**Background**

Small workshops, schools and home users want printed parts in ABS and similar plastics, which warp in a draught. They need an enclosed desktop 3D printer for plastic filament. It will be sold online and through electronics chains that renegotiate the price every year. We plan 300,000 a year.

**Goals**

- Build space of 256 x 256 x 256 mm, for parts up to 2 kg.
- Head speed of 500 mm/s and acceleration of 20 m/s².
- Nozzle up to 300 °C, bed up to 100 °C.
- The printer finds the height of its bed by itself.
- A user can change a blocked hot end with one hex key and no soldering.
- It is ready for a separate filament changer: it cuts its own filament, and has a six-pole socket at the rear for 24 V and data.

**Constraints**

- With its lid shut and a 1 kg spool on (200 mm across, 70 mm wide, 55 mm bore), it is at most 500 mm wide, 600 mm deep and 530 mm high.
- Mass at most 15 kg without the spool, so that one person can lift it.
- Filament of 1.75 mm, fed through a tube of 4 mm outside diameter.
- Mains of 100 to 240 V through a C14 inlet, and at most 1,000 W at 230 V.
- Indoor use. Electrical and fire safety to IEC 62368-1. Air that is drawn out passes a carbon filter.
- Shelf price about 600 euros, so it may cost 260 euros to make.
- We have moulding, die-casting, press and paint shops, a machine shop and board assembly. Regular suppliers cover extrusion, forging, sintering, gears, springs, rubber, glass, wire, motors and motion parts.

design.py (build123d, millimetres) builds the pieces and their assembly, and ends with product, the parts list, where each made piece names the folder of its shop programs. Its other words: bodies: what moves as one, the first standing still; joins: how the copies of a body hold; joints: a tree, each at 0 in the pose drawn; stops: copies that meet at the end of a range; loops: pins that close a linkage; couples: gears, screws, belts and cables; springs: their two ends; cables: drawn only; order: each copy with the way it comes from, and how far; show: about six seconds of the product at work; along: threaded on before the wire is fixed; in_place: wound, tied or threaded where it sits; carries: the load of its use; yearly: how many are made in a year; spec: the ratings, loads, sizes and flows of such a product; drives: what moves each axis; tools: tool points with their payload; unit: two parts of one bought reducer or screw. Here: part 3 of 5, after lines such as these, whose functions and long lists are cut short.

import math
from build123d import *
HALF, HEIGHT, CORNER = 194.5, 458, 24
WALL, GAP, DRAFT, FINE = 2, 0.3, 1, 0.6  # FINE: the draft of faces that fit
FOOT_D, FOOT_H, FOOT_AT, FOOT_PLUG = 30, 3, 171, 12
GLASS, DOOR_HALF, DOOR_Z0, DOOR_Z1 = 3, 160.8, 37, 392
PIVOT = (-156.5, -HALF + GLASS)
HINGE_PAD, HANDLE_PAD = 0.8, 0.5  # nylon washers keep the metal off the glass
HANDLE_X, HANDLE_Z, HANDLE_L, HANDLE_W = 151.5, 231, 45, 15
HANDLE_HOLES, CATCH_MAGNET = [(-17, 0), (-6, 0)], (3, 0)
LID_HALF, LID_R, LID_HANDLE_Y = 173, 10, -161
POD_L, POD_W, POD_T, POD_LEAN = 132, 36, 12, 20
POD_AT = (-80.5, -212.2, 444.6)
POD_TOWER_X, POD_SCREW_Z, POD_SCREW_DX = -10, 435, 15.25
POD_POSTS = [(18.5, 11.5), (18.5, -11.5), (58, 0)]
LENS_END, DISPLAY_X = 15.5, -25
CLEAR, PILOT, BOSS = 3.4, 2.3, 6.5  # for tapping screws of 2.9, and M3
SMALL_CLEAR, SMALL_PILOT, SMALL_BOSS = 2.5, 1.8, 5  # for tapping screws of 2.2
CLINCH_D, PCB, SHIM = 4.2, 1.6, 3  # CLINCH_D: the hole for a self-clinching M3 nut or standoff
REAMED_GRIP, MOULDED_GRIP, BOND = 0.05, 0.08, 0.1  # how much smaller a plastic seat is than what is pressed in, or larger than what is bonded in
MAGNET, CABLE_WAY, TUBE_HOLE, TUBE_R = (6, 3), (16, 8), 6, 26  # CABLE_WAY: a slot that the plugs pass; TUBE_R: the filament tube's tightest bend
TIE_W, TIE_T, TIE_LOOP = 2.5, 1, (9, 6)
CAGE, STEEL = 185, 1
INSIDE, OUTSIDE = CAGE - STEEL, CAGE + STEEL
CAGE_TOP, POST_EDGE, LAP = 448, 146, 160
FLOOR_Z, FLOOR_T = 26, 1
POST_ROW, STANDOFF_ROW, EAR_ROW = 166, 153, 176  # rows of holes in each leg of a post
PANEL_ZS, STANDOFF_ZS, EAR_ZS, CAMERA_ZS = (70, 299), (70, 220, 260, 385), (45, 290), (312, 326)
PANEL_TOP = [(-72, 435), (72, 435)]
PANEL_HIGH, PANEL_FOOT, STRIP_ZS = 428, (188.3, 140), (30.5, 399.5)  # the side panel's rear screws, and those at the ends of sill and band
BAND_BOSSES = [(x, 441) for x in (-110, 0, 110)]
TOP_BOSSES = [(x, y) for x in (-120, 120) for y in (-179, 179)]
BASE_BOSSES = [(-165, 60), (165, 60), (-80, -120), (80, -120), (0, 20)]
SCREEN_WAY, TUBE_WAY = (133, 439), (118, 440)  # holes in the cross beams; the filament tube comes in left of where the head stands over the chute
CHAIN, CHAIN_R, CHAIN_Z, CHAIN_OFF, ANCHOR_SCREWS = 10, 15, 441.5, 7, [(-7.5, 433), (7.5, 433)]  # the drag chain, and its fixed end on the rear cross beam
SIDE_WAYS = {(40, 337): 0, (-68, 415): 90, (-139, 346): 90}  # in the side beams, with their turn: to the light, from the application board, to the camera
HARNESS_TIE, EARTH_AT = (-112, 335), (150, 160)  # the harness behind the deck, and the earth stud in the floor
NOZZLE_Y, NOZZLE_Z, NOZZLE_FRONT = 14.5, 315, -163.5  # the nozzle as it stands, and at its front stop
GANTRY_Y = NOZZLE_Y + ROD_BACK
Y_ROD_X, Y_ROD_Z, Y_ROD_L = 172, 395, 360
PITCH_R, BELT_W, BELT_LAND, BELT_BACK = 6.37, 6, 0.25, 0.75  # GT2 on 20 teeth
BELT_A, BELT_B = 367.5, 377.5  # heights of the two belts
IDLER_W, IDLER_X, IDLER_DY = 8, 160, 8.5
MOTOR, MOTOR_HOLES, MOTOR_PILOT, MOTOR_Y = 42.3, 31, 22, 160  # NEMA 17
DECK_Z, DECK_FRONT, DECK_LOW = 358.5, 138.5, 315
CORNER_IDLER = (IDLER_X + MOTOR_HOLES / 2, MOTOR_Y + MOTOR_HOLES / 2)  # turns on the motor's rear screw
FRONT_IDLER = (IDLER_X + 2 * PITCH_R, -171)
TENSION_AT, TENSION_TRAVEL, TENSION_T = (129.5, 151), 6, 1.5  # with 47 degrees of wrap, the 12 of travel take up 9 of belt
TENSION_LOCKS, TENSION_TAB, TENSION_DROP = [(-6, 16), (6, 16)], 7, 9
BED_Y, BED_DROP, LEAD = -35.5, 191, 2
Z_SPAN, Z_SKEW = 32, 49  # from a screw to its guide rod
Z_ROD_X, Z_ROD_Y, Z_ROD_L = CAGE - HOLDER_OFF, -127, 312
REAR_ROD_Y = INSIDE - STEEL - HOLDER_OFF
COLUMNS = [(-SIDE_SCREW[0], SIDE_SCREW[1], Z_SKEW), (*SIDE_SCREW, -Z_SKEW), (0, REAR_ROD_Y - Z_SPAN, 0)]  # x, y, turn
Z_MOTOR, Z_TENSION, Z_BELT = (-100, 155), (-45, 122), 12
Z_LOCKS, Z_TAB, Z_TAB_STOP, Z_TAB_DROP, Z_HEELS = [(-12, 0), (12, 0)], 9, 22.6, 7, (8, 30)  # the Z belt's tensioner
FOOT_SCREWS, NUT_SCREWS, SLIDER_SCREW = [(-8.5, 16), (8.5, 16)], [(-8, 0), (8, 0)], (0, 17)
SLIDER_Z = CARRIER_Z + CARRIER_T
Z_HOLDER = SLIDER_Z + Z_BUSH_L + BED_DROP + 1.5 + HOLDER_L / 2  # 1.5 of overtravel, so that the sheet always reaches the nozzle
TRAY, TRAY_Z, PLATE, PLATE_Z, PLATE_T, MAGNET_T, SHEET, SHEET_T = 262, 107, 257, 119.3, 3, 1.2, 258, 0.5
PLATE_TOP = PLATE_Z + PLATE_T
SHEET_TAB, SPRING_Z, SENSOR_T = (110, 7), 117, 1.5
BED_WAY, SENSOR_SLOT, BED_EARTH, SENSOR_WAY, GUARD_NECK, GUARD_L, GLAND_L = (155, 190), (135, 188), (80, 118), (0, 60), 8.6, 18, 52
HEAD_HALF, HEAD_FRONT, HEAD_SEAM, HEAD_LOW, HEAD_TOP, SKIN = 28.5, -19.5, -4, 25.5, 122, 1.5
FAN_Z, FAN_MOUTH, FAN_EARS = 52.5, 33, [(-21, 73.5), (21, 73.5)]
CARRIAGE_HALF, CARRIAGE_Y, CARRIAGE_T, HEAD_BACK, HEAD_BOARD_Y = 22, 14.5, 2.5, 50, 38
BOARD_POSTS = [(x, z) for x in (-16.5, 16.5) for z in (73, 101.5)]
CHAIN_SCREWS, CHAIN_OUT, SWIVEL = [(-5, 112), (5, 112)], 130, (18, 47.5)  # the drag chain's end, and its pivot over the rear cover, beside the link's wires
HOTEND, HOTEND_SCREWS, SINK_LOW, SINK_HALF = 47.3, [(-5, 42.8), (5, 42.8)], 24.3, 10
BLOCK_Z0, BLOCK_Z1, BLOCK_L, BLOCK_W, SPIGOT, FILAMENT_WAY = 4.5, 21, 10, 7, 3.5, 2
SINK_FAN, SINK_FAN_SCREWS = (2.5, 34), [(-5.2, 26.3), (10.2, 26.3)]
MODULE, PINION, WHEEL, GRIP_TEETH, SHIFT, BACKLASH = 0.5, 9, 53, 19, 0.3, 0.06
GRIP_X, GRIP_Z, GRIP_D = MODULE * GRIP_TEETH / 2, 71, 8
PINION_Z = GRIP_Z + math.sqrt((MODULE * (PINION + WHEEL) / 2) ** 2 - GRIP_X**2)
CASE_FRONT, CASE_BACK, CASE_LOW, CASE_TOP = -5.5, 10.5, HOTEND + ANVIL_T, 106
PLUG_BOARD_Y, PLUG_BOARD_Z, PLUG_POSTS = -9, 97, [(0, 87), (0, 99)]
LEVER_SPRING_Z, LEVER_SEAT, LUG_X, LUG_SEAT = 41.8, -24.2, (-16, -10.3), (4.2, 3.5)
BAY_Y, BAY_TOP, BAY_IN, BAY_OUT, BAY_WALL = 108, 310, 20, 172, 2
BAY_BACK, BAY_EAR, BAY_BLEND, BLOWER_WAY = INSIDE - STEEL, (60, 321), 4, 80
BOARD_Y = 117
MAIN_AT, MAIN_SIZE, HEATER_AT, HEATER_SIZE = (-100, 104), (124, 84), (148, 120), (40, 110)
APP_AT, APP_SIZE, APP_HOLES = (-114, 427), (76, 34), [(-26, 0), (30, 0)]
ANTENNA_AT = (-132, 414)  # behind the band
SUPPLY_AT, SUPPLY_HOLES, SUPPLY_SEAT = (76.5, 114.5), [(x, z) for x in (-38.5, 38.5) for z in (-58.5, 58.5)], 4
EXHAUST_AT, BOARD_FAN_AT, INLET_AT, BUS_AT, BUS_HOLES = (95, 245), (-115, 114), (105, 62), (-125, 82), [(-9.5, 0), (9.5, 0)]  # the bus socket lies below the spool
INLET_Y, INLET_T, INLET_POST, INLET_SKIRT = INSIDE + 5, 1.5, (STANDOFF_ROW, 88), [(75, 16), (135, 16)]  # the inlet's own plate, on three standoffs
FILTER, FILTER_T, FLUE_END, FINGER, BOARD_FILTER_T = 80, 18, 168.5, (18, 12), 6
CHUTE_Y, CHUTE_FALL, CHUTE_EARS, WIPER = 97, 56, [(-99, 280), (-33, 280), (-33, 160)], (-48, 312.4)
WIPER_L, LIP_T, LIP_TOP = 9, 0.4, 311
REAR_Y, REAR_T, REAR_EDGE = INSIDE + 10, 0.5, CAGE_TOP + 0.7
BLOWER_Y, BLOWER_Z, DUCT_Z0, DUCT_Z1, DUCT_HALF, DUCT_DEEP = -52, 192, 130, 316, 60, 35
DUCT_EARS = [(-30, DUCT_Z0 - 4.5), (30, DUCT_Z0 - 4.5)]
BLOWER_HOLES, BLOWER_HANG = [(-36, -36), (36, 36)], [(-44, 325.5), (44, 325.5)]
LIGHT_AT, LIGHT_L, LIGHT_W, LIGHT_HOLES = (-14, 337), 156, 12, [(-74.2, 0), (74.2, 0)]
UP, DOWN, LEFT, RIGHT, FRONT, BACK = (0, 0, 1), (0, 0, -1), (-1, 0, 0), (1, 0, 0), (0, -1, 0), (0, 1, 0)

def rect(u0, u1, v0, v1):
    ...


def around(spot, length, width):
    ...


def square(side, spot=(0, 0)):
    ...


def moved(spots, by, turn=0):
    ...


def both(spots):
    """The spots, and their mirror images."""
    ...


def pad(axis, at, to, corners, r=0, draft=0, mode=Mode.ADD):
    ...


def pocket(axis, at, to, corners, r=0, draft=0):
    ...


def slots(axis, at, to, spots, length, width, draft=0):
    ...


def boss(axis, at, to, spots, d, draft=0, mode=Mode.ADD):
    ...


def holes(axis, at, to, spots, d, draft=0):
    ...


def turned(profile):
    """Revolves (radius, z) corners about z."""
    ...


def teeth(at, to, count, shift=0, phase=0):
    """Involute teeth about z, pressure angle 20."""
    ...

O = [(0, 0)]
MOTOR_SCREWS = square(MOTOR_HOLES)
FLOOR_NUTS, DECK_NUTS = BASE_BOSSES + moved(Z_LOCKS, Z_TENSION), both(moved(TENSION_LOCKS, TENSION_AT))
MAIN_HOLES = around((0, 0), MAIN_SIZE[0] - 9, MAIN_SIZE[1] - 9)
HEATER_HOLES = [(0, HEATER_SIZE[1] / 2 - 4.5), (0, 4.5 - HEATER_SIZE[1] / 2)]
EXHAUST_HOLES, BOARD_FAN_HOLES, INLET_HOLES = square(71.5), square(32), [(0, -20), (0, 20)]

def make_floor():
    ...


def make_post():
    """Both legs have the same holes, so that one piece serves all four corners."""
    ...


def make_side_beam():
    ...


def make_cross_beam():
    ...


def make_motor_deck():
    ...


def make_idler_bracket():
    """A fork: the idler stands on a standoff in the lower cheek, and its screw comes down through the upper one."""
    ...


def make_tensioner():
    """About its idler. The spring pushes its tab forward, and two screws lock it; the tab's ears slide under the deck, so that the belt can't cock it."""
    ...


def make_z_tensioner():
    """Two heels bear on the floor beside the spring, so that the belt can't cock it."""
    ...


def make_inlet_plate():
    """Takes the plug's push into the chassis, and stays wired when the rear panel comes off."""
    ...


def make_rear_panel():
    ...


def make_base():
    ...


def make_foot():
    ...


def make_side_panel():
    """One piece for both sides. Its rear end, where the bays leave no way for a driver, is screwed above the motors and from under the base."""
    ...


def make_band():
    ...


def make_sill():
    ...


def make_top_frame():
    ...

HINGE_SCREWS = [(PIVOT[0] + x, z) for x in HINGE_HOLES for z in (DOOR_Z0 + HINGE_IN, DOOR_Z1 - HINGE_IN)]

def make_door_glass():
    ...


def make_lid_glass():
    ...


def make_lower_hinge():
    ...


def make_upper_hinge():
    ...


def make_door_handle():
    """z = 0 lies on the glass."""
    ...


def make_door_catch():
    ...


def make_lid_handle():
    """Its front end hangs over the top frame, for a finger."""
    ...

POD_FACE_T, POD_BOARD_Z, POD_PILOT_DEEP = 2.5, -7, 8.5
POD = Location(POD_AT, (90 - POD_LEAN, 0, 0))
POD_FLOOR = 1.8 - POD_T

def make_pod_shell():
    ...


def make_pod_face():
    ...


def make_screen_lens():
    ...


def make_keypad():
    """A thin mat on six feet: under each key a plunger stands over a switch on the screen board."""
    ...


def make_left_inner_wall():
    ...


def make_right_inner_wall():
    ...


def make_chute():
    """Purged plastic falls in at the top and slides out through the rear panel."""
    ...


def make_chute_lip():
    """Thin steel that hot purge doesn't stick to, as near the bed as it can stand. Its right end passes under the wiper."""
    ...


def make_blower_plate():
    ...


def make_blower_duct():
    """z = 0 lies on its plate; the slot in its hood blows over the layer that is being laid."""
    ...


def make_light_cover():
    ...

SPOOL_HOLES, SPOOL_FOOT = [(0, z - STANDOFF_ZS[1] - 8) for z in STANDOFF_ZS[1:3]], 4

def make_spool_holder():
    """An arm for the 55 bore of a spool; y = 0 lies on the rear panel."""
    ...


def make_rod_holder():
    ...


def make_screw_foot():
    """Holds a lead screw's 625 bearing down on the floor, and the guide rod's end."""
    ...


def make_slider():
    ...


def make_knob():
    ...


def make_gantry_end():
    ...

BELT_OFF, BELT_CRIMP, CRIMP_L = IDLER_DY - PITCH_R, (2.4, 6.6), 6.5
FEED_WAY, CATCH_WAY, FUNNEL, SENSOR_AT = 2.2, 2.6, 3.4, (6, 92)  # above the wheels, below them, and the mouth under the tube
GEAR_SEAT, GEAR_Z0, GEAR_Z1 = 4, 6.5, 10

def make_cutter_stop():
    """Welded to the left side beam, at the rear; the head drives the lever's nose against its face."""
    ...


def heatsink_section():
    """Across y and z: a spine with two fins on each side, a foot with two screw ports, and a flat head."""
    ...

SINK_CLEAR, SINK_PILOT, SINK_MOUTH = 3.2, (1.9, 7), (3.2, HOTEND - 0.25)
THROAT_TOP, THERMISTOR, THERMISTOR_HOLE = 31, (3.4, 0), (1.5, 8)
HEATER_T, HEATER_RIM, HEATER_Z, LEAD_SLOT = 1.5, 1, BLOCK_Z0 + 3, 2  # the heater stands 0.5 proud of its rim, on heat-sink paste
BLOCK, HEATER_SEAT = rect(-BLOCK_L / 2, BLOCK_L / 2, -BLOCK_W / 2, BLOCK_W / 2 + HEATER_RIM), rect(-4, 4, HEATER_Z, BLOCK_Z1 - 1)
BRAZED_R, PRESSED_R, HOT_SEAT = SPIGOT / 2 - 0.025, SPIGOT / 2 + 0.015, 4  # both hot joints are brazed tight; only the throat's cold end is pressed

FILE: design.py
NOZZLE = [(0.2, 0), (0.5, 0), (2.5, 2), (3, 2), (3, BLOCK_Z0), (BRAZED_R, BLOCK_Z0), (BRAZED_R, 8.2), (1.5, 8.45), (1, 8.45), (1, 2), (0.2, 1.5)]
THROAT = [(1, BLOCK_Z1 - HOT_SEAT), (1.5, BLOCK_Z1 - HOT_SEAT), (BRAZED_R, 17.25), (BRAZED_R, BLOCK_Z1 + 0.5), (1.4, BLOCK_Z1 + 0.5), (1.4, SINK_LOW - 0.5),
          (PRESSED_R, SINK_LOW - 0.5), (PRESSED_R, THROAT_TOP - 0.3), (1.5, THROAT_TOP), (1, THROAT_TOP)]


def make_heatsink():
    with BuildPart() as sink:
        pad("x", -SINK_HALF, SINK_HALF, heatsink_section())
        holes("z", SINK_LOW, HOTEND, O, FILAMENT_WAY)
        holes("z", SINK_LOW, THROAT_TOP, O, SPIGOT)
        holes("z", THROAT_TOP, THROAT_TOP + 0.5, O, SPIGOT, 59)
        holes("z", HOTEND, SINK_MOUTH[1], O, SINK_MOUTH[0])  # a funnel for the filament's end
        holes("z", SINK_MOUTH[1], SINK_MOUTH[1] - 0.5, O, SINK_MOUTH[0], 59)
        holes("y", -4, 4, HOTEND_SCREWS, SINK_CLEAR)
        holes("x", SINK_HALF, SINK_HALF - SINK_PILOT[1], SINK_FAN_SCREWS, SINK_PILOT[0])
    return sink.part


def make_throat():
    with BuildPart() as throat:
        turned(THROAT)
    return throat.part


def make_heater_block():
    with BuildPart() as block:
        pad("z", BLOCK_Z0, BLOCK_Z1, BLOCK)
        pocket("y", BLOCK_W / 2, BLOCK_W / 2 + HEATER_RIM, HEATER_SEAT, 1.1)
        pocket("y", BLOCK_W / 2, BLOCK_W / 2 + HEATER_RIM, around((0, BLOCK_Z1), LEAD_SLOT, 4))
        holes("z", BLOCK_Z0, BLOCK_Z1, O, FILAMENT_WAY)
        holes("z", BLOCK_Z0, BLOCK_Z0 + HOT_SEAT, O, SPIGOT)
        holes("z", BLOCK_Z1 - HOT_SEAT, BLOCK_Z1, O, SPIGOT)
        holes("z", BLOCK_Z1, BLOCK_Z1 - THERMISTOR_HOLE[1], [THERMISTOR], THERMISTOR_HOLE[0])
    return block.part


def make_nozzle():
    with BuildPart() as nozzle:
        turned(NOZZLE)
    return nozzle.part


CLIP_T, CLIP_Z, CLIP_BACK, CLIP_TOE, CLIP_FLARE, CLIP_LIP = 0.4, (8.5, 18.5), -7, 8, 30, 2
CLIP_R, CLIP_WAIST = 4.5 * CLIP_T, 4  # of its middle line
CLIP_LINE = [(CLIP_BACK, CLIP_WAIST - CLIP_BACK * math.tan(math.radians(CLIP_TOE))), (0, CLIP_WAIST), *moved([(CLIP_LIP, 0)], (0, CLIP_WAIST), CLIP_FLARE)]


def make_heater_clip():
    """Drawn free. Its jaws toe in and touch only at the heater's middle, each 0.35 inside what it presses: 11 N."""
    with BuildPart() as clip:
        with BuildSketch(Plane((0, HEATER_T / 2, CLIP_Z[0]))):
            with BuildLine():
                FilletPolyline(*[(x, -y) for x, y in reversed(CLIP_LINE)], *CLIP_LINE, radius=CLIP_R)
            trace(line_width=CLIP_T)
        extrude(amount=CLIP_Z[1] - CLIP_Z[0], dir=UP)
    return clip.part


SOCK_ROOM = rect(CLIP_BACK - CLIP_T / 2, BLOCK_L / 2, HEATER_T / 2 - 5.2, HEATER_T / 2 + 5.2)
SOCK_TOP, SOCK_HOOK, SOCK_LEADS = BLOCK_Z1 + 1, 1, (-1, 3.5)  # its lips, and the gap in the rear one for the heater's leads


def make_sock():
    """Two lips hook over the block's top, and hold it on when heat has slackened its grip."""
    (left, _), (right, _), (_, back), _ = SOCK_ROOM
    with BuildPart() as sock:
        pad("z", SOCK_TOP, BLOCK_Z0 - 1.2, around((-1.1, HEATER_T / 2), 15.2, 13.4), 1.5, DRAFT)
        pocket("z", SOCK_TOP, BLOCK_Z1, rect(left, right, SOCK_HOOK - BLOCK_W / 2, BLOCK_W / 2 + HEATER_RIM - SOCK_HOOK), 0.3)
        pocket("z", SOCK_TOP, BLOCK_Z1, rect(*SOCK_LEADS, 0, back), 0.3)
        pocket("z", BLOCK_Z1, HEATER_Z, SOCK_ROOM, 0.3)
        pocket("z", HEATER_Z, BLOCK_Z0, around((0, HEATER_RIM / 2), BLOCK_L - 0.3, BLOCK_W + HEATER_RIM - 0.3), 0.3)  # stretched over the block
        holes("z", BLOCK_Z0 - 1.2, BLOCK_Z0, O, 6.2)
    return sock.part


# ================================================================ circuit boards, bare
HEAD_BOARD_Z, HEAD_BOARD_SIZE = 95.5, (39.6, 51)
BOARDS = {  # length, width, holes and their diameter
    "main": (*MAIN_SIZE, MAIN_HOLES, 3.2),
    "heater": (*HEATER_SIZE, HEATER_HOLES, 3.2),
    "application": (*APP_SIZE, APP_HOLES, 3.2),
    "head": (*HEAD_BOARD_SIZE, moved(BOARD_POSTS, (0, -HEAD_BOARD_Z)), 2.4),
    "connector": (26, 31, moved(PLUG_POSTS, (0, -PLUG_BOARD_Z)), 2.4),
    "screen": (POD_L - 5, POD_W - 5, POD_POSTS, 2.4),
    "light": (136, 8.4, [], 0),
}


def board(name):
    length, width, spots, d = BOARDS[name]
    with BuildPart() as bare:
        pad("z", 0, PCB, around((0, 0), length, width), r=3 if spots else 1)
        if spots:
            holes("z", 0, PCB, spots, d)
    return bare.part


def make_main_board():
    return board("main")


def make_heater_board():
    return board("heater")


def make_application_board():
    return board("application")


def make_head_board():
    return board("head")


def make_connector_board():
    return board("connector")


def make_screen_board():
    return board("screen")


def make_light_board():
    return board("light")


# ================================================================ springs: outer diameter, wire, active coils, free and fitted length
# The springs set 14 to 16 N in the X and Y belts, and 10 to 13 N in the Z belt.
SPRINGS = {"tension": (7.5, 0.7, 20, 70, INSIDE - STEEL - TENSION_AT[1] + TENSION_TAB - TENSION_T), "z_tension": (6.5, 0.8, 6, 17, Z_TAB_STOP - Z_TAB - STEEL),
           "bed": (9, 1.2, 3, 14, SPRING_Z - SLIDER_Z),
           "pressure": (5, 0.7, 4, 9.5, 7.5), "cutter": (4, 0.35, 7, 15, LUG_X[0] + LUG_SEAT[1] - LEVER_SEAT)}


def tube(d, bore, length, start=0):
    with BuildPart() as part:
        boss("z", start, start + length, O, d)
        if bore:
            holes("z", start, start + length, O, bore)
    return part.part


def spring(name):
    d, wire, _, _, fitted = SPRINGS[name]
    return tube(d, d - 2 * wire, fitted)


def make_tension_spring():
    return spring("tension")


def make_z_tension_spring():
    return spring("z_tension")


def make_bed_spring():
    return spring("bed")


def make_pressure_spring():
    return spring("pressure")


def make_cutter_spring():
    return spring("cutter")


# ================================================================ bought parts
def block(corners, z0, z1, r=0, spots=(), d=3, deep=None):
    with BuildPart() as part:
        pad("z", z0, z1, corners, r)
        if spots:
            holes("z", z0, z0 + deep if deep else z1, spots, d)
    return part.part


def tapping_screw(d, length):
    head, high = {2.2: (4.2, 1.8), 2.9: (5.5, 2.4), 3.9: (7.4, 3.2), 4.8: (9.1, 4)}[d]
    with BuildPart() as screw:
        turned([(0, -length), (0.1 * d, -length), (d / 2, 0.8 * d - length), (d / 2, 0), (head / 2, 0), (head / 2, 0.58 * high), (head / 3, high), (0, high)])
        pocket("z", high, high / 2, around((0, 0), head / 2, 0.6))
        pocket("z", high, high / 2, around((0, 0), 0.6, head / 2))
    return screw.part


def socket_screw(d, length, head, key):
    """head: its (radius, z) corners, from the shank outward and up."""
    top = head[-1][1]
    with BuildPart() as screw:
        turned([(0, -length), (0.38 * d, -length), (d / 2, 0.12 * d - length), *head, (0, top)])
        pocket("z", top, top - min(1.2, 0.4 * d), [moved([(key / math.sqrt(3), 0)], (0, 0), 60 * k)[0] for k in range(6)])
    return screw.part


def button_screw(length):
    return socket_screw(3, length, [(1.5, 0), (2.85, 0), (2.85, 0.25), (2.6, 0.66), (1.3, 1.65)], 2)


def countersunk_screw(length):
    return socket_screw(3, length, [(1.5, -1.86), (3.36, 0)], 2)


def make_clinch_nut():
    with BuildPart() as nut:
        turned([(1.5, -0.9), (CLINCH_D / 2, -0.9), (CLINCH_D / 2, 0), (3.15, 0), (3.15, 1.5), (1.5, 1.5)])
    return nut.part


def make_cable_tie():
    """Drawn tight round a cable along z and its saddle; x = 0 is the saddle's back."""
    length, half, r = TIE_LOOP[0], TIE_LOOP[1] / 2, 0.3
    loop = lambda more: [(-length - more, -half - more, half + more - 0.1), (more, -half - more, r + more), (more, half + more, r + more), (-length - more, half + more, half + more - 0.1)]
    with BuildPart() as tie:
        pad("z", -TIE_W / 2, TIE_W / 2, loop(TIE_T))
        pad("z", -TIE_W / 2, TIE_W / 2, rect(0, 3.6, -2.5, 2.5), 0.5)
        pocket("z", -TIE_W / 2, TIE_W / 2, loop(0))
    return tie.part


def hex_nut(d, across_flats, high):
    with BuildPart() as nut:
        pad("z", 0, high, [moved([(across_flats / math.sqrt(3), 0)], (0, 0), 60 * k)[0] for k in range(6)])
        holes("z", 0, high, O, d)
    return nut.part


def grommet(length, width, t=STEEL):
    """For a hole or slot of that size in a wall t thick, which lies on z = 0."""
    with BuildPart() as part:
        for z0, z1, more in ((-0.8, 0, 1), (0, t, 0), (t, t + 0.8, 1)):
            if length > width:
                pad("z", z0, z1, around((0, 0), length + more, width + more), (width + more) / 2)
            else:
                boss("z", z0, z1, O, width + more)
        slots("z", -0.8, t + 0.8, O, length - 1.4, width - 1.4) if length > width else holes("z", -0.8, t + 0.8, O, width - 1.4)
    return part.part


def make_cable_gland():
    """z = 0 lies on the wall."""
    with BuildPart() as gland:
        pad("z", 0, 15, [moved([(15 / math.sqrt(3), 0)], (0, 0), 60 * k)[0] for k in range(6)])
        turned([(0, -8), (6, -8), (6, 15), (7, 15), (5.5, 20), (4.2, GLAND_L), (0, GLAND_L)])
        holes("z", -8, GLAND_L, O, 6)
    return gland.part


def make_cord_guard():
    """z = 0 lies on the tray's outside."""
    with BuildPart() as guard:
        turned([(3, -WALL - 2), (4.9, -WALL - 2), (4.9, -WALL - 0.25), (GUARD_NECK / 2, -WALL - 0.25), (GUARD_NECK / 2, 0), (5.3, 0), (5.3, 2), (3.8, GUARD_L), (3, GUARD_L)])
    return guard.part


def make_bus_socket():
    """z = 0 lies on the inside of the rear panel."""
    with BuildPart() as socket:
        pad("z", 0, -5, around((0, 0), 25, 9), 2)
        pad("z", 2, -14, around((0, 0), 10.4, 8), 0.8)
        pocket("z", 2, -6, around((0, 0), 9, 6.4))  # Micro-Fit 3.0, six poles
        holes("z", 0, -5, BUS_HOLES, SMALL_PILOT)
    return socket.part


def rod(d, length, bore=0):
    with BuildPart() as part:
        turned([(bore / 2, 0), (d / 2 - 0.3, 0), (d / 2, 0.3), (d / 2, length - 0.3), (d / 2 - 0.3, length), (bore / 2, length)])
    return part.part


def stepper(length):
    with BuildPart() as motor:
        pad("z", 0, -length, square(MOTOR))
        chamfer(motor.edges().filter_by(Axis.Z), 4)
        for corner in square(MOTOR + 1):
            pocket("z", -9, 9 - length, moved(square(9.5), corner, 45))  # the laminations between the end caps
        boss("z", 0, 2, O, MOTOR_PILOT)
        pad("z", 1 - length, 8 - length, around((0, -MOTOR / 2), 14, 0.4))
        pocket("y", -MOTOR / 2 - 1, 4 - MOTOR / 2, around((0, 4.5 - length), 12, 4.5))  # socket for a keyed plug
        holes("z", 0, -4.5, MOTOR_SCREWS, 3)
        holes("z", 2, 3 - length, O, 5.1)
    return motor.part


def stepper_shaft(length, out):
    with BuildPart() as shaft:
        turned([(0, 3.1 - length), (2.5, 3.1 - length), (2.5, out - 0.3), (2.2, out), (0, out)])
        pocket("z", out, out - 15, rect(2, 3, -3, 3))
    return shaft.part


def make_extruder_motor():
    with BuildPart() as motor:
        turned([(1.1, 1.5), (8, 1.5), (8, 0), (17.5, 0), (18, -0.5), (18, -16.5), (17.5, -17), (0, -17), (0, -14), (1.1, -14)])
        holes("z", 0, -5, both([(13, 0)]), 3)
    return motor.part


def make_extruder_rotor():
    face = CARRIAGE_Y + CARRIAGE_T
    with BuildPart() as rotor:
        boss("z", -13.9, face - GEAR_Z0, O, 2.1)
        teeth(face - GEAR_Z1 - 0.3, face - GEAR_Z0 + 0.2, PINION, SHIFT)
    return rotor.part


def belt_teeth(z0, z1):
    boss("z", z0, z1, O, 2 * (PITCH_R - BELT_LAND))
    holes("z", z0, z1, [moved([(PITCH_R - 0.4, 0)], (0, 0), 18 * k + 9)[0] for k in range(20)], 1.15)


def make_pulley():
    """z = 0 is the middle of the belt; the hub and its two set screws lie above."""
    with BuildPart() as pulley:
        belt_teeth(-3.5, 3.5)
        boss("z", -4.5, -3.5, O, 16)
        boss("z", 3.5, 11.5, O, 16)
        holes("z", -4.5, 11.5, O, 5)
        for axis in "xy":
            holes(axis, 0, 8, [(0, 8)], 3)
    return pulley.part


def idler(toothed):
    with BuildPart() as wheel:
        belt_teeth(-3.3, 3.3) if toothed else boss("z", -3.3, 3.3, O, 2 * (PITCH_R - BELT_BACK))
        for side in (-1, 1):
            boss("z", side * 3.3, side * 3.8, O, 15)
            boss("z", side * 3.8, side * IDLER_W / 2, O, 5)
        holes("z", -IDLER_W / 2, IDLER_W / 2, O, 3)
    return wheel.part


def belt(wheels, closed):
    """A belt, without its teeth, round wheels (x, y, turn): 1 to the right on its teeth, -1 to the left on its back, 0 an end."""
    def edge(off):
        circles = [(Vector(x, y), turn * PITCH_R + off) for x, y, turn in wheels]
        runs = []
        for (a, ra), (b, rb) in zip(circles, circles[1:] + circles[:closed]):
            angle = math.atan2(b.Y - a.Y, b.X - a.X) + math.asin((rb - ra) / (b - a).length)
            out = Vector(-math.sin(angle), math.cos(angle))
            runs.append((a + out * ra, b + out * rb, Vector(out.Y, -out.X)))
        for start, end, _ in runs:
            Line(start, end)
        for (_, end, way), (start, _, _) in zip(runs, runs[1:] + runs[:closed]):
            TangentArc(end, start, tangent=way)
        return runs[0][0], runs[-1][1]
    with BuildPart() as band:
        with BuildSketch():
            if closed:
                for off, mode in ((BELT_BACK, Mode.ADD), (-BELT_LAND, Mode.SUBTRACT)):
                    with BuildLine():
                        edge(off)
                    make_face(mode=mode)
            else:
                with BuildLine():
                    for a, b in zip(edge(BELT_BACK), edge(-BELT_LAND)):
                        Line(a, b)
                make_face()
        extrude(amount=BELT_W / 2, both=True)
    return band.part


def pitch_length(wheels):
    """Of an open belt round such wheels."""
    length, headings = 0, []
    for (x0, y0, turn0), (x1, y1, turn1) in zip(wheels, wheels[1:]):
        span, step = math.hypot(x1 - x0, y1 - y0), (turn1 - turn0) * PITCH_R
        length += math.sqrt(span**2 - step**2)
        headings.append(math.atan2(y1 - y0, x1 - x0) + math.asin(step / span))
    return length + sum(PITCH_R * (turn * (before - after) % math.tau) for (_, _, turn), before, after in zip(wheels[1:], headings, headings[1:]))


BELT_X, BELT_START, BELT_END = IDLER_X + PITCH_R, MOTOR_Y - 8, FRONT_IDLER[1] + 10
XY_WHEELS = [(-IDLER_X, MOTOR_Y, 1), (-TENSION_AT[0], TENSION_AT[1], -1), (*CORNER_IDLER, 1), (*FRONT_IDLER, 1)]
XY_BELT_L = 2 * round(CRIMP_L + pitch_length([(-CARRIAGE_HALF, GANTRY_Y + BELT_OFF, 0), (-IDLER_X, GANTRY_Y + IDLER_DY, 1), *XY_WHEELS,
                                              (IDLER_X, GANTRY_Y - IDLER_DY, -1), (CARRIAGE_HALF, GANTRY_Y - BELT_OFF, 0)]) / 2)  # whole teeth, to the far ends of both crimps


def make_xy_belt():
    """The runs that keep their place. The two legs that travel with the gantry stand under "cables"."""
    return belt([(-BELT_X, BELT_START, 0), *XY_WHEELS, (BELT_X, BELT_END, 0)], False)


def make_z_belt():
    left, right, rear = (c[:2] for c in COLUMNS)
    return belt([(*left, 1), (*Z_MOTOR, 1), (*Z_TENSION, -1), (*rear, 1), (*right, 1)], True)


def make_belt_clamp():
    """A flat crimp with a T head, which bears on the inside of the carriage's wall."""
    with BuildPart() as clamp:
        pad("x", 0, -3, around((0, 0), BELT_CRIMP[0], BELT_CRIMP[1] + MOULDED_GRIP), 0.5)
        pad("x", -3, -CRIMP_L, around((0, 0), BELT_CRIMP[0], BELT_CRIMP[1] + 1.4), 0.5)
    return clamp.part


def make_lead_screw():
    """Tr8 x 2, with a 5 journal; z = 0 is its shoulder."""
    rings = [(r, z + dz) for z in range(4, 278, LEAD) for r, dz in ((4, 0), (3.2, 0.6), (4, 1.2))]
    with BuildPart() as screw:
        turned([(0, -22.5), (2.2, -22.5), (2.5, -22.2), (2.5, 0), (4, 0), *rings, (4, 280), (3.2, 281), (0, 281)])
        pocket("z", -22.5, -6.5, rect(2, 3, -3, 3))
    return screw.part


def make_lead_nut():
    with BuildPart() as nut:
        turned([(4.05, -3.5), (11, -3.5), (11, 0), (5.1, 0), (5.1, 11.5), (4.05, 11.5)])
        holes("z", -3.5, 0, NUT_SCREWS + [(0, -8), (0, 8)], CLEAR)
    return nut.part


def fan(side, thick, spots, d):
    with BuildPart() as part:
        pad("z", 0, thick, square(side), side / 14)
        holes("z", 0, thick, O, side * 0.94)
        boss("z", 0, thick - 0.5, O, side * 0.42)
        for k in range(7):
            pad("z", 0.6, thick - 0.8, moved([(0.15 * side, 0), (0.44 * side, 0.1 * side), (0.41 * side, 0.18 * side), (0.15 * side, 0.05 * side)], (0, 0), 360 / 7 * k))
        for turn in (45, 135):
            pad("z", 0, 0.5, moved(around((0, 0), side, side / 20), (0, 0), turn))
        holes("z", 0, thick, spots, d)
    return part.part

def make_part_fan():
    """z = 0 is its mouth; it blows toward -y."""
    ears = moved(FAN_EARS, (0, -FAN_Z))
    with BuildPart() as blower:
        pad("z", 0, -10, [(-25, -26.5), (25, -26.5), (25, 24, 24), (-25, 24, 24)])
        for x, y in ears:
            pad("z", -8, -10, around((x * 0.85, y * 0.85), 12, 12), 2.5)
        holes("z", -8, -10, ears, SMALL_CLEAR)
        holes("z", 0, -8, O, FAN_MOUTH - 1)
        boss("z", -8, -0.5, O, 26.5)
        pocket("y", -26.5, -15, rect(-23.5, 23.5, -8.5, -1.5))
    return blower.part


def make_side_blower():
    with BuildPart() as blower:
        pad("z", 0, DUCT_DEEP - 2.5, [(-47, -47, 22), (47, -47, 44), (47, 60), (-47, 60)])
        holes("z", DUCT_DEEP, 4, O, 64)
        boss("z", 4, DUCT_DEEP - 6, O, 40)
        pocket("y", 60, 28, rect(-44, 44, 4, DUCT_DEEP - 5))
        pad("z", 0, 8, square(10, BLOWER_HOLES[1]))
        holes("z", 0, 6, BLOWER_HOLES, 3)
    return blower.part


def make_power_supply():
    """z = 0 is its base; the terminal strip lies at -y."""
    with BuildPart() as supply:
        pad("z", 0, 30, around((0, 0), 97, 159), 1)
        pocket("z", 30, 8, rect(-50, 47, -80, -64))
        pad("z", 8, 20, rect(-40, 28, -78, -66))
        holes("z", 20, 17, [(-34.5 + 9.5 * k, -72) for k in range(7)], 6)
        slots("z", 30, 29, [(x, y) for x in range(-36, 37, 9) for y in (-35, 5, 45)], 4, 32)
        holes("z", 0, 3, SUPPLY_HOLES, 3)
    return supply.part


INLET_TABS = 32


def make_inlet():
    """z = 0 lies on its plate's outside."""
    with BuildPart() as inlet:
        pad("z", 0, 3, [(-25.75, -15.5), (0, -26), (25.75, -15.5), (25.75, 15.5), (0, 26), (-25.75, 15.5)], 3)
        pad("z", 0, -24, around((0, 0), 47.2, 27.2), 2)
        pocket("z", 3, -13, [(-21.5, -12), (-10, -12), (-5.5, -7), (-5.5, 7), (-10, 12), (-21.5, 12)], 1)  # IEC 60320 C14
        for spot in ((-15.5, -7), (-15.5, 7), (-11.5, 0)):
            pad("z", -13, -1, around(spot, 4, 2))
        pad("z", 3, 3.6, around((0.5, 0), 8, 22), 1)
        pad("z", 3, 6, around((14, 0), 13, 19), 1)
        for y in (-8, 0, 8):
            pad("z", -24, -INLET_TABS, around((-12, y), 4.8, 0.8))
        with Locations(*[(x, y, 3) for x, y in INLET_HOLES]):
            CounterSinkHole(CLEAR / 2, 3.36, 3, 90)
    return inlet.part


def make_ceramic_heater():
    with BuildPart() as heater:
        pad("y", BLOCK_W / 2, BLOCK_W / 2 + HEATER_T, [(x * 0.98, z) for x, z in HEATER_SEAT], 1.2)
    return heater.part


def make_filament_sensor():
    with BuildPart() as sensor:
        pad("y", CASE_FRONT + SKIN, 1, around(SENSOR_AT, 7, 9))
        pad("y", -0.6, 0.6, rect(1.1, 3, SENSOR_AT[1] - 1, SENSOR_AT[1] + 1))  # its feeler, as the filament pushes it aside
    return sensor.part


def make_camera():
    """y = 0 lies on the post; the lens looks across the bed."""
    with BuildPart() as camera:
        pad("z", -13, 13, [(-12, 0), (6.5, 0), (6.5, 8), (-3.5, 18), (-12, 18)], 1.5)
        with Locations(Plane((1.5, 13, 0), z_dir=(1, 1, 0))):
            Cylinder(4, 3)
        holes("y", 0, 6, [(0, z - sum(CAMERA_ZS) / 2) for z in CAMERA_ZS], 3)
    return camera.part


def make_pivot_screw():
    with BuildPart() as screw:
        turned([(0, -13), (1.2, -13), (1.5, -12.7), (1.5, -6), (2, -6), (2, 0), (3.5, 0), (3.5, 3), (0, 3)])
        pocket("z", 3, 1.2, [moved([(1.15, 0)], (0, 0), 60 * k)[0] for k in range(6)])
    return screw.part


def make_chain_swivel():
    """y = 0 lies on the rear cover, and z = 0 is the middle of the chain."""
    screws, middle = moved(CHAIN_SCREWS, (0, -CHAIN_OUT)), (SWIVEL[1] - HEAD_BACK, 0)
    with BuildPart() as end:
        pad("y", 0, 2, rect(-8.5, SWIVEL[0] - 2, screws[0][1] - 3.5, -3.5), 1)
        pad("x", 0, SWIVEL[0], square(CHAIN, middle), 1)
        pocket("x", 0, SWIVEL[0], square(CHAIN - 3, middle), 1)
        holes("y", 0, 2, screws, SMALL_CLEAR)
    return end.part


def make_chain_anchor():
    """y = 0 lies on the cross beam, and z = 0 is the middle of the chain."""
    screws = moved(ANCHOR_SCREWS, (0, -CHAIN_Z))
    with BuildPart() as end:
        pad("x", -12, 12, around((-CHAIN_OFF, 0), 12, CHAIN), 1)
        pad("y", 0, -CHAIN_OFF, rect(-12, 12, screws[0][1] - 3.5, 1 - CHAIN / 2))
        pocket("x", -12, 12, square(CHAIN - 3, (-CHAIN_OFF, 0)), 1)
        holes("y", 0, -CHAIN_OFF, screws, PILOT)
    return end.part


def collet(stem, length):
    with BuildPart() as part:
        turned([(2.05, 5), (3.6, 5), (3.6, 4), (2.7, 4), (2.7, 3), (3.8, 3), (3.8, 0), (stem / 2, 0), (stem / 2, -length), (2.05, -length)])
    return part.part


# ================================================================ where the copies stand
def facing(point, way, x_dir=None):
    return Location(Plane(point, x_dir or (RIGHT if way[0] == 0 else BACK), way))


def row(axis, at, spots, way, on=Location()):
    """Places on the plane across an axis, with z (a screw's head) pointing that way."""
    return [on * facing({"x": (at, u, v), "y": (u, at, v), "z": (u, v, at)}[axis], way) for u, v in spots]


def within(places, inner):
    return [place * each for place in places for each in inner]


SIDES = (-1, 1)
HALF_TURNS = [Rot(0, 0, 180), Location()]  # left or front, then right or rear
HEAD, GANTRY, BED = Pos(0, NOZZLE_Y, NOZZLE_Z), Pos(0, GANTRY_Y, 0), Pos(0, BED_Y, 0)
COLUMN = [Location((x, y, 0), (0, 0, turn)) for x, y, turn in COLUMNS]
Z_RODS = within(COLUMN, [Pos(0, Z_SPAN, 0)])
Y_HOLDERS = [facing((s * Y_ROD_X, y * POST_ROW, Y_ROD_Z), (0, -s, 0), (s, 0, 0)) for s in SIDES for y in SIDES]
Z_HOLDERS = [facing((s * Z_ROD_X, Z_ROD_Y, Z_HOLDER), (0, 0, s), (s, 0, 0)) for s in SIDES] + [facing((0, REAR_ROD_Y, Z_HOLDER), DOWN, BACK)]
XY_MOTORS = [Location((s * IDLER_X, MOTOR_Y, DECK_Z - STEEL), (0, 0, -90 * s)) for s in SIDES]
Z_MOTOR_AT = facing((*Z_MOTOR, FLOOR_Z), DOWN)
PULLEYS = [Pos(-IDLER_X, MOTOR_Y, BELT_A), facing((IDLER_X, MOTOR_Y, BELT_B), DOWN), Pos(*Z_MOTOR, Z_BELT), *within(COLUMN, [Pos(0, 0, Z_BELT)])]
TENSIONERS, Z_TENSIONER = [Pos(*spot, DECK_Z) for spot in both([TENSION_AT])], Location((*Z_TENSION, FLOOR_Z - FLOOR_T), (0, 180, 0))
TENSION_IDLERS = [*(Pos(*spot, z) for spot, z in zip(both([TENSION_AT]), (BELT_A, BELT_B))), facing((*Z_TENSION, Z_BELT), DOWN)]
FRONT_IDLERS = [Pos(-FRONT_IDLER[0], FRONT_IDLER[1], BELT_B), Pos(*FRONT_IDLER, BELT_A)]
CORNER_IDLERS = [Pos(-CORNER_IDLER[0], CORNER_IDLER[1], BELT_B), Pos(*CORNER_IDLER, BELT_A)]
GANTRY_IDLERS = [(-IDLER_X, IDLER_DY, BELT_A), (IDLER_X, IDLER_DY, BELT_B), (-IDLER_X, -IDLER_DY, BELT_B), (IDLER_X, -IDLER_DY, BELT_A)]
ON_IDLER, ON_TAB, ON_Z_TAB = Pos(0, 0, IDLER_W / 2), facing((0, -TENSION_TAB, -TENSION_DROP), BACK), facing((0, Z_TAB, -Z_TAB_DROP), BACK)
FORKS = [Pos(s * FRONT_IDLER[0], FRONT_IDLER[1], DECK_Z) * turn for s, turn in zip(SIDES, HALF_TURNS)]
CLINCH_NUTS = {"Floor-1": row("z", FLOOR_Z, FLOOR_NUTS, UP), "Motor deck-1": row("z", DECK_Z - STEEL, DECK_NUTS, DOWN),
               "Side beam-1": row("x", -OUTSIDE, moved(BLOWER_HANG, (BLOWER_Y, 0)), LEFT),
               **{f"Cross beam-{k}": row("z", CAGE_TOP - STEEL, [s for s in TOP_BOSSES if s[1] * side > 0], DOWN) for k, side in enumerate(SIDES, 1)},
               **{f"Post-{k}": row("y", -INSIDE, [(side * POST_ROW, z) for z in STRIP_ZS], BACK) for k, side in enumerate(SIDES, 3)}}
EARTH, BED_EARTH_AT, TAG_T = Pos(*EARTH_AT, FLOOR_Z), BED * facing((*BED_EARTH, PLATE_Z), DOWN), 0.6
MAIN, HEATER = (facing((x, BOARD_Y, z), BACK, LEFT) for x, z in (MAIN_AT, HEATER_AT))
APP, LIGHT, BLOWER = facing((5 - OUTSIDE, *APP_AT), RIGHT), facing((-CAGE, *LIGHT_AT), RIGHT), facing((1 - CAGE, BLOWER_Y, 0), RIGHT)
HEAD_BOARD, SCREEN_BOARD = HEAD * facing((0, HEAD_BOARD_Y, HEAD_BOARD_Z), BACK, LEFT), POD * Pos(0, 0, POD_BOARD_Z - PCB)
PLUG_BOARD, ANCHOR = HEAD * facing((0, PLUG_BOARD_Y, PLUG_BOARD_Z), FRONT), Pos(0, CAGE, CHAIN_Z)
SUPPLY, INLET = facing((SUPPLY_AT[0], BAY_Y + SUPPLY_SEAT, SUPPLY_AT[1]), BACK, LEFT), facing((INLET_AT[0], INLET_Y + INLET_T, INLET_AT[1]), BACK, LEFT)
HANDLE, CATCH = (facing((HANDLE_X, y, HANDLE_Z), FRONT) for y in (-HALF, GLASS - HALF))
DRIVE, IDLER_WHEEL = (HEAD * facing((s * GRIP_X, 0, GRIP_Z), BACK) for s in (1, -1))
E_MOTOR = HEAD * facing((0, CARRIAGE_Y + CARRIAGE_T, PINION_Z), FRONT)
MESH = math.degrees(math.atan2(PINION_Z - GRIP_Z, -GRIP_X))  # from the large gear to the pinion
REAR_STANDOFFS = both([(STANDOFF_ROW, z) for z in STANDOFF_ZS])
SPOOL_SCREWS = [(-STANDOFF_ROW, z) for z in STANDOFF_ZS[1:3]]
GROMMETS = [facing((-OUTSIDE, *spot), RIGHT) * Rot(0, 0, turn) for spot, turn in SIDE_WAYS.items()] + row("y", -OUTSIDE, [(-SCREEN_WAY[0], SCREEN_WAY[1])], BACK)
PANEL_SCREWS = [place for s in SIDES for place in row("x", s * INSIDE, [*((-POST_ROW, z) for z in PANEL_ZS), (POST_ROW, PANEL_HIGH)], (-s, 0, 0)) + row("x", s * CAGE, PANEL_TOP, (-s, 0, 0))]
BUS, GLAND = facing((BUS_AT[0], REAR_Y, BUS_AT[1]), BACK), facing((BED_WAY[0], BAY_Y, BED_WAY[1]), FRONT)
REAR_FACE, SHEET_Z, BEARING_TOP = REAR_Y + REAR_T, PLATE_TOP + MAGNET_T, FLOOR_Z + 5

if __name__ == "__main__":
    short, longer, medium, long = (tapping_screw(2.9, length) for length in (7, 8, 9.5, 13))
    small, small_medium, small_long = (tapping_screw(2.2, length) for length in (6.5, 9.5, 16))
    m3x5, m3x6, m3x12, m3x16, m3x30 = (button_screw(length) for length in (5, 6, 12, 16, 30))
    set_screw, magnet, clinch_nut, shim = socket_screw(3, 5, [(1.5, 0)], 1.5), rod(*MAGNET), make_clinch_nut(), tube(6, 3.2, SHIM)
    toothed, smooth, standoff5, standoff6 = idler(True), idler(False), tube(CLINCH_D, 3, 5), tube(CLINCH_D, 3, 6)
    post, side_beam, cross_beam, bracket, tensioner = make_post(), make_side_beam(), make_cross_beam(), make_idler_bracket(), make_tensioner()
    foot, side_panel, holder, screw_foot, slider, knob = make_foot(), make_side_panel(), make_rod_holder(), make_screw_foot(), make_slider(), make_knob()
    xy_motor, xy_shaft, pulley, xy_belt, gantry_end = stepper(40), stepper_shaft(40, 24), make_pulley(), make_xy_belt(), make_gantry_end()
    lead_screw, lead_nut, belt_clamp, nut = make_lead_screw(), make_lead_nut(), make_belt_clamp(), hex_nut(3, 5.5, 2.4)
    assembly = Compound(children=[
        Location() * make_floor(),  # Floor-1
        *[Rot(0, 0, 90 * k) * post for k in range(4)],  # Post
        *[turn * side_beam for turn in HALF_TURNS],  # Side beam
        *[turn * cross_beam for turn in HALF_TURNS],  # Cross beam
        Location() * make_motor_deck(),  # Motor deck-1
        *[at * bracket for at in FORKS],  # Idler bracket
        Location() * make_cutter_stop(),  # Cutter stop-1
        *[at * clinch_nut for places in CLINCH_NUTS.values() for at in places],  # Clinch nut
        *[at * tube(CLINCH_D, 3, 10) for at in row("y", INSIDE, REAR_STANDOFFS, BACK)],  # Rear standoff
        *[at * standoff5 for at in row("z", -5, APP_HOLES, UP, APP)],  # Board standoff
        *[at * standoff5 for at in row("y", INSIDE, [INLET_POST], BACK)],  # Post standoff
        *[at * standoff6 for at in row("y", INSIDE - FLOOR_T, INLET_SKIRT, BACK)],  # Skirt standoff
        *[at * rod(3, 8) for at in (EARTH * Pos(0, 0, -FLOOR_T), BED_EARTH_AT * Pos(0, 0, -PLATE_T))],  # Earth stud
        *[at * tube(8, 3.2, TAG_T) for at in (EARTH, EARTH * Pos(0, 0, TAG_T), BED_EARTH_AT, *row("z", -INLET_T, INLET_HOLES[:1], DOWN, INLET))],  # Earth tag
        *[at * nut for at in (EARTH * Pos(0, 0, 2 * TAG_T), BED_EARTH_AT * Pos(0, 0, TAG_T))],  # Earth nut
        *[at * grommet(*CABLE_WAY) for at in GROMMETS],  # Grommet
        facing((-TUBE_WAY[0], CAGE, TUBE_WAY[1]), BACK) * grommet(TUBE_HOLE, TUBE_HOLE),  # Tube grommet-1
        facing((HARNESS_TIE[0], INSIDE - STEEL, HARNESS_TIE[1]), UP, FRONT) * make_cable_tie(),  # Cable tie-1
        # shell
        Location() * make_base(),  # Base-1
        *[Pos(x, y, 0) * foot for x, y in square(2 * FOOT_AT)],  # Foot
        *[at * m3x5 for at in row("z", FLOOR_Z - FLOOR_T - WALL, BASE_BOSSES, DOWN)],  # Base screw
        *[turn * side_panel for turn in HALF_TURNS],  # Side panel
        *[at * short for at in PANEL_SCREWS],  # Panel screw
        *[at * medium for at in row("z", FOOT_H + WALL + 0.2, both([PANEL_FOOT]), DOWN)],  # Panel foot screw
        Location() * make_band(),  # Band-1
        *[at * short for at in row("y", -CAGE, BAND_BOSSES, BACK)],  # Band screw
        Location() * make_sill(),  # Sill-1
        *[at * m3x6 for at in row("y", -CAGE - 2.5, both([(POST_ROW, STRIP_ZS[0])]), FRONT)],  # Sill screw
        *[at * m3x6 for at in row("y", -CAGE - 2.5, both([(POST_ROW, STRIP_ZS[1])]), FRONT)],  # Band end screw
        Location() * make_top_frame(),  # Top frame-1
        *[at * m3x5 for at in row("z", CAGE_TOP + WALL, TOP_BOSSES, UP)],  # Top screw
        Location() * make_rear_panel(),  # Rear panel-1
        *[at * m3x6 for at in row("y", REAR_FACE, [s for s in REAR_STANDOFFS if s not in SPOOL_SCREWS], BACK)],  # Rear screw
        Pos(-STANDOFF_ROW, REAR_FACE, STANDOFF_ZS[1] + 8) * make_spool_holder(),  # Spool holder-1
        *[at * m3x12 for at in row("y", REAR_FACE + SPOOL_FOOT, SPOOL_SCREWS, BACK)],  # Spool holder screw
        facing((-TUBE_WAY[0], REAR_FACE, TUBE_WAY[1]), BACK) * collet(6, 6.5),  # Tube coupler-1
        facing((-TUBE_WAY[0], REAR_Y, TUBE_WAY[1]), FRONT) * hex_nut(6, 10, 5.2),  # Coupler nut-1
        # door and lid
        Location() * make_door_glass(),  # Door glass-1
        Pos(*PIVOT, DOOR_Z0) * make_lower_hinge(),  # Lower hinge-1
        Pos(*PIVOT, DOOR_Z1) * make_upper_hinge(),  # Upper hinge-1
        *[at * tube(9, 4.3, HINGE_PAD) for at in row("y", GLASS - HALF, HINGE_SCREWS, BACK)],  # Hinge washer
        *[at * socket_screw(4, 8, [(2, 0), (5, 0), (5, 1.3), (4.7, 1.6)], 2) for at in row("y", -HALF, HINGE_SCREWS, FRONT)],  # Hinge screw
        HANDLE * make_door_handle(),  # Door handle-1
        *[at * tube(7, 3.2, HANDLE_PAD) for at in row("z", 0, HANDLE_HOLES, UP, HANDLE)],  # Handle washer
        CATCH * make_door_catch(),  # Door catch-1
        CATCH * Pos(*CATCH_MAGNET, CAGE + GLASS - HALF) * magnet,  # Door magnet-1
        *[at * long for at in row("z", -2.5, HANDLE_HOLES, DOWN, CATCH)],  # Handle screw
        Pos(0, 0, HEIGHT - GLASS) * make_lid_glass(),  # Lid glass-1
        Pos(0, LID_HANDLE_Y, HEIGHT) * make_lid_handle(),  # Lid handle-1
        # screen pod
        POD * make_pod_shell(),  # Pod shell-1
        POD * make_pod_face(),  # Pod face-1
        POD * make_screen_lens(),  # Screen lens-1
        POD * make_keypad(),  # Keypad-1
        SCREEN_BOARD * make_screen_board(),  # Screen board-1
        POD * block(around((DISPLAY_X, 0), 70, 28), POD_BOARD_Z, -POD_FACE_T - 0.1),  # Display-1
        *[at * tapping_screw(2.2, 8) for at in row("z", POD_FLOOR, POD_POSTS, DOWN, POD)],  # Pod screw
        *[at * small_medium for at in row("y", WALL - HALF, moved(both([(POD_SCREW_DX, 0)]), (POD_AT[0] + POD_TOWER_X, POD_SCREW_Z)), BACK)],  # Pod mounting screw
        # rear bays
        Location() * make_left_inner_wall(),  # Left inner wall-1
        Location() * make_right_inner_wall(),  # Right inner wall-1
        *[at * longer for at in row("y", CAGE, both([(EAR_ROW, z) for z in EAR_ZS]), BACK) + row("y", INSIDE, both([BAY_EAR]), BACK)],  # Wall screw
        MAIN * make_main_board(),  # Main board-1
        *[at * longer for at in row("z", PCB, MAIN_HOLES, UP, MAIN)],  # Main board screw
        HEATER * make_heater_board(),  # Heater board-1
        *[at * longer for at in row("z", PCB, HEATER_HOLES, UP, HEATER)],  # Heater board screw
        SUPPLY * make_power_supply(),  # Power supply-1
        *[at * m3x6 for at in row("z", -SUPPLY_SEAT, SUPPLY_HOLES, DOWN, SUPPLY)],  # Supply screw
        facing((EXHAUST_AT[0], BAY_Y, EXHAUST_AT[1]), BACK) * block(square(FILTER), 0, FILTER_T, 1.5),  # Carbon filter-1
        facing((EXHAUST_AT[0], REAR_Y, EXHAUST_AT[1]), FRONT) * fan(80, 25, EXHAUST_HOLES, 4.3),  # Exhaust fan-1
        facing((BOARD_FAN_AT[0], REAR_Y, BOARD_FAN_AT[1]), FRONT) * block(square(40), 0, BOARD_FILTER_T, 3, BOARD_FAN_HOLES, 4.3),  # Board filter-1
        facing((BOARD_FAN_AT[0], REAR_Y - BOARD_FILTER_T, BOARD_FAN_AT[1]), FRONT) * fan(40, 10, BOARD_FAN_HOLES, 3.5),  # Board fan-1
        *[at * tapping_screw(4.8, 13) for at in row("y", REAR_FACE, moved(EXHAUST_HOLES, EXHAUST_AT), BACK)],  # Exhaust fan screw
        *[at * tapping_screw(3.9, 16) for at in row("y", REAR_FACE, moved(BOARD_FAN_HOLES, BOARD_FAN_AT), BACK)],  # Board fan screw
        Location() * make_inlet_plate(),  # Inlet plate-1
        *[at * m3x6 for at in row("y", INLET_Y + INLET_T, [INLET_POST, *INLET_SKIRT], BACK)],  # Inlet plate screw
        INLET * make_inlet(),  # Mains inlet-1
        *[at * countersunk_screw(10) for at in row("z", 3, INLET_HOLES, UP, INLET)],  # Inlet screw
        *[at * nut for at in row("z", -INLET_T - TAG_T, INLET_HOLES[:1], DOWN, INLET) + row("z", -INLET_T, INLET_HOLES[1:], DOWN, INLET)],  # Inlet nut
        BUS * make_bus_socket(),  # Bus socket-1
        *[at * small for at in row("z", REAR_T, BUS_HOLES, UP, BUS)],  # Bus socket screw
        GLAND * make_cable_gland(),  # Cable gland-1
        GLAND * Pos(0, 0, -BAY_WALL - 5) * hex_nut(12, 17, 5),  # Gland nut-1
        facing((SENSOR_SLOT[0], BAY_Y, SENSOR_SLOT[1]), BACK, UP) * grommet(*CABLE_WAY, BAY_WALL),  # Wall grommet-1
        Location() * make_chute(),  # Chute-1
        *[at * short for at in row("y", REAR_FACE, CHUTE_EARS, BACK)],  # Chute screw
        Location() * make_chute_lip(),  # Chute lip-1
        facing((WIPER[0], BAY_Y, WIPER[1]), FRONT) * tube(6.5, 2.3, WIPER_L),  # Wiper-1
        facing((WIPER[0], BAY_Y - WIPER_L, WIPER[1]), FRONT) * small_long,  # Wiper screw-1
        # left wall
        BLOWER * make_blower_plate(),  # Blower plate-1
        BLOWER * make_blower_duct(),  # Blower duct-1
        BLOWER * Pos(0, BLOWER_Z, 0) * make_side_blower(),  # Side blower-1
        *[at * m3x6 for at in row("z", -1, moved(BLOWER_HOLES, (0, BLOWER_Z)), DOWN, BLOWER)],  # Blower screw
        *[at * longer for at in row("z", -1, DUCT_EARS, DOWN, BLOWER)],  # Duct screw
        *[at * m3x6 for at in row("z", 2.5, BLOWER_HANG, UP, BLOWER)],  # Duct mounting screw
        LIGHT * make_light_cover(),  # Light cover-1
        LIGHT * Pos(0, 0, 5 - PCB) * make_light_board(),  # Light board-1
        *[at * medium for at in row("z", -STEEL, LIGHT_HOLES, DOWN, LIGHT)],  # Light screw
        Pos(-POST_ROW, -INSIDE, sum(CAMERA_ZS) / 2) * make_camera(),  # Camera-1
        *[at * m3x6 for at in row("y", -CAGE, [(-POST_ROW, z) for z in CAMERA_ZS], FRONT)],  # Camera screw
        APP * make_application_board(),  # Application board-1
        *[at * m3x6 for at in row("z", PCB, APP_HOLES, UP, APP)],  # Application board screw
        facing((ANTENNA_AT[0], WALL - HALF, ANTENNA_AT[1]), BACK) * block(around((0, 0), 40, 8), 0, 0.3, 1),  # Antenna-1
        # X and Y drive
        *[at * xy_motor for at in XY_MOTORS],  # XY motor
        *[Pos(at.position) * xy_shaft for at in XY_MOTORS],  # XY motor shaft
        *[at * m3x5 for at in row("z", DECK_Z, both([s for s in moved(MOTOR_SCREWS, (IDLER_X, MOTOR_Y)) if s != CORNER_IDLER]), UP)],  # XY motor screw with thread lock
        *[at * pulley for at in PULLEYS],  # Pulley
        *[at * set_screw for at in within(PULLEYS, [facing((7, 0, 8), RIGHT), facing((0, 7.5, 8), BACK)])],  # Pulley set screw with thread lock
        *[at * tensioner for at in TENSIONERS],  # Tensioner
        Z_TENSIONER * make_z_tensioner(),  # Z tensioner-1
        *[at * ON_TAB * rod(4, 30) for at in TENSIONERS],  # Spring stud
        Z_TENSIONER * ON_Z_TAB * rod(3, 10),  # Z spring stud-1
        *[at * ON_TAB * Pos(0, 0, TENSION_T) * make_tension_spring() for at in TENSIONERS],  # Tension spring
        Z_TENSIONER * ON_Z_TAB * Pos(0, 0, STEEL) * make_z_tension_spring(),  # Z tension spring-1
        *[at * m3x6 for at in within(TENSIONERS, row("z", TENSION_T, TENSION_LOCKS, UP))],  # Lock screw
        *[at * m3x5 for at in row("z", STEEL, Z_LOCKS, UP, Z_TENSIONER)],  # Z lock screw
        TENSIONERS[0] * standoff5,  # Low standoff-1
        TENSIONERS[1] * tube(CLINCH_D, 3, 12),  # High standoff-1
        Z_TENSIONER * standoff6,  # Z standoff-1
        *[at * smooth for at in TENSION_IDLERS],  # Tension idler
        *[at * toothed for at in FRONT_IDLERS],  # Front idler
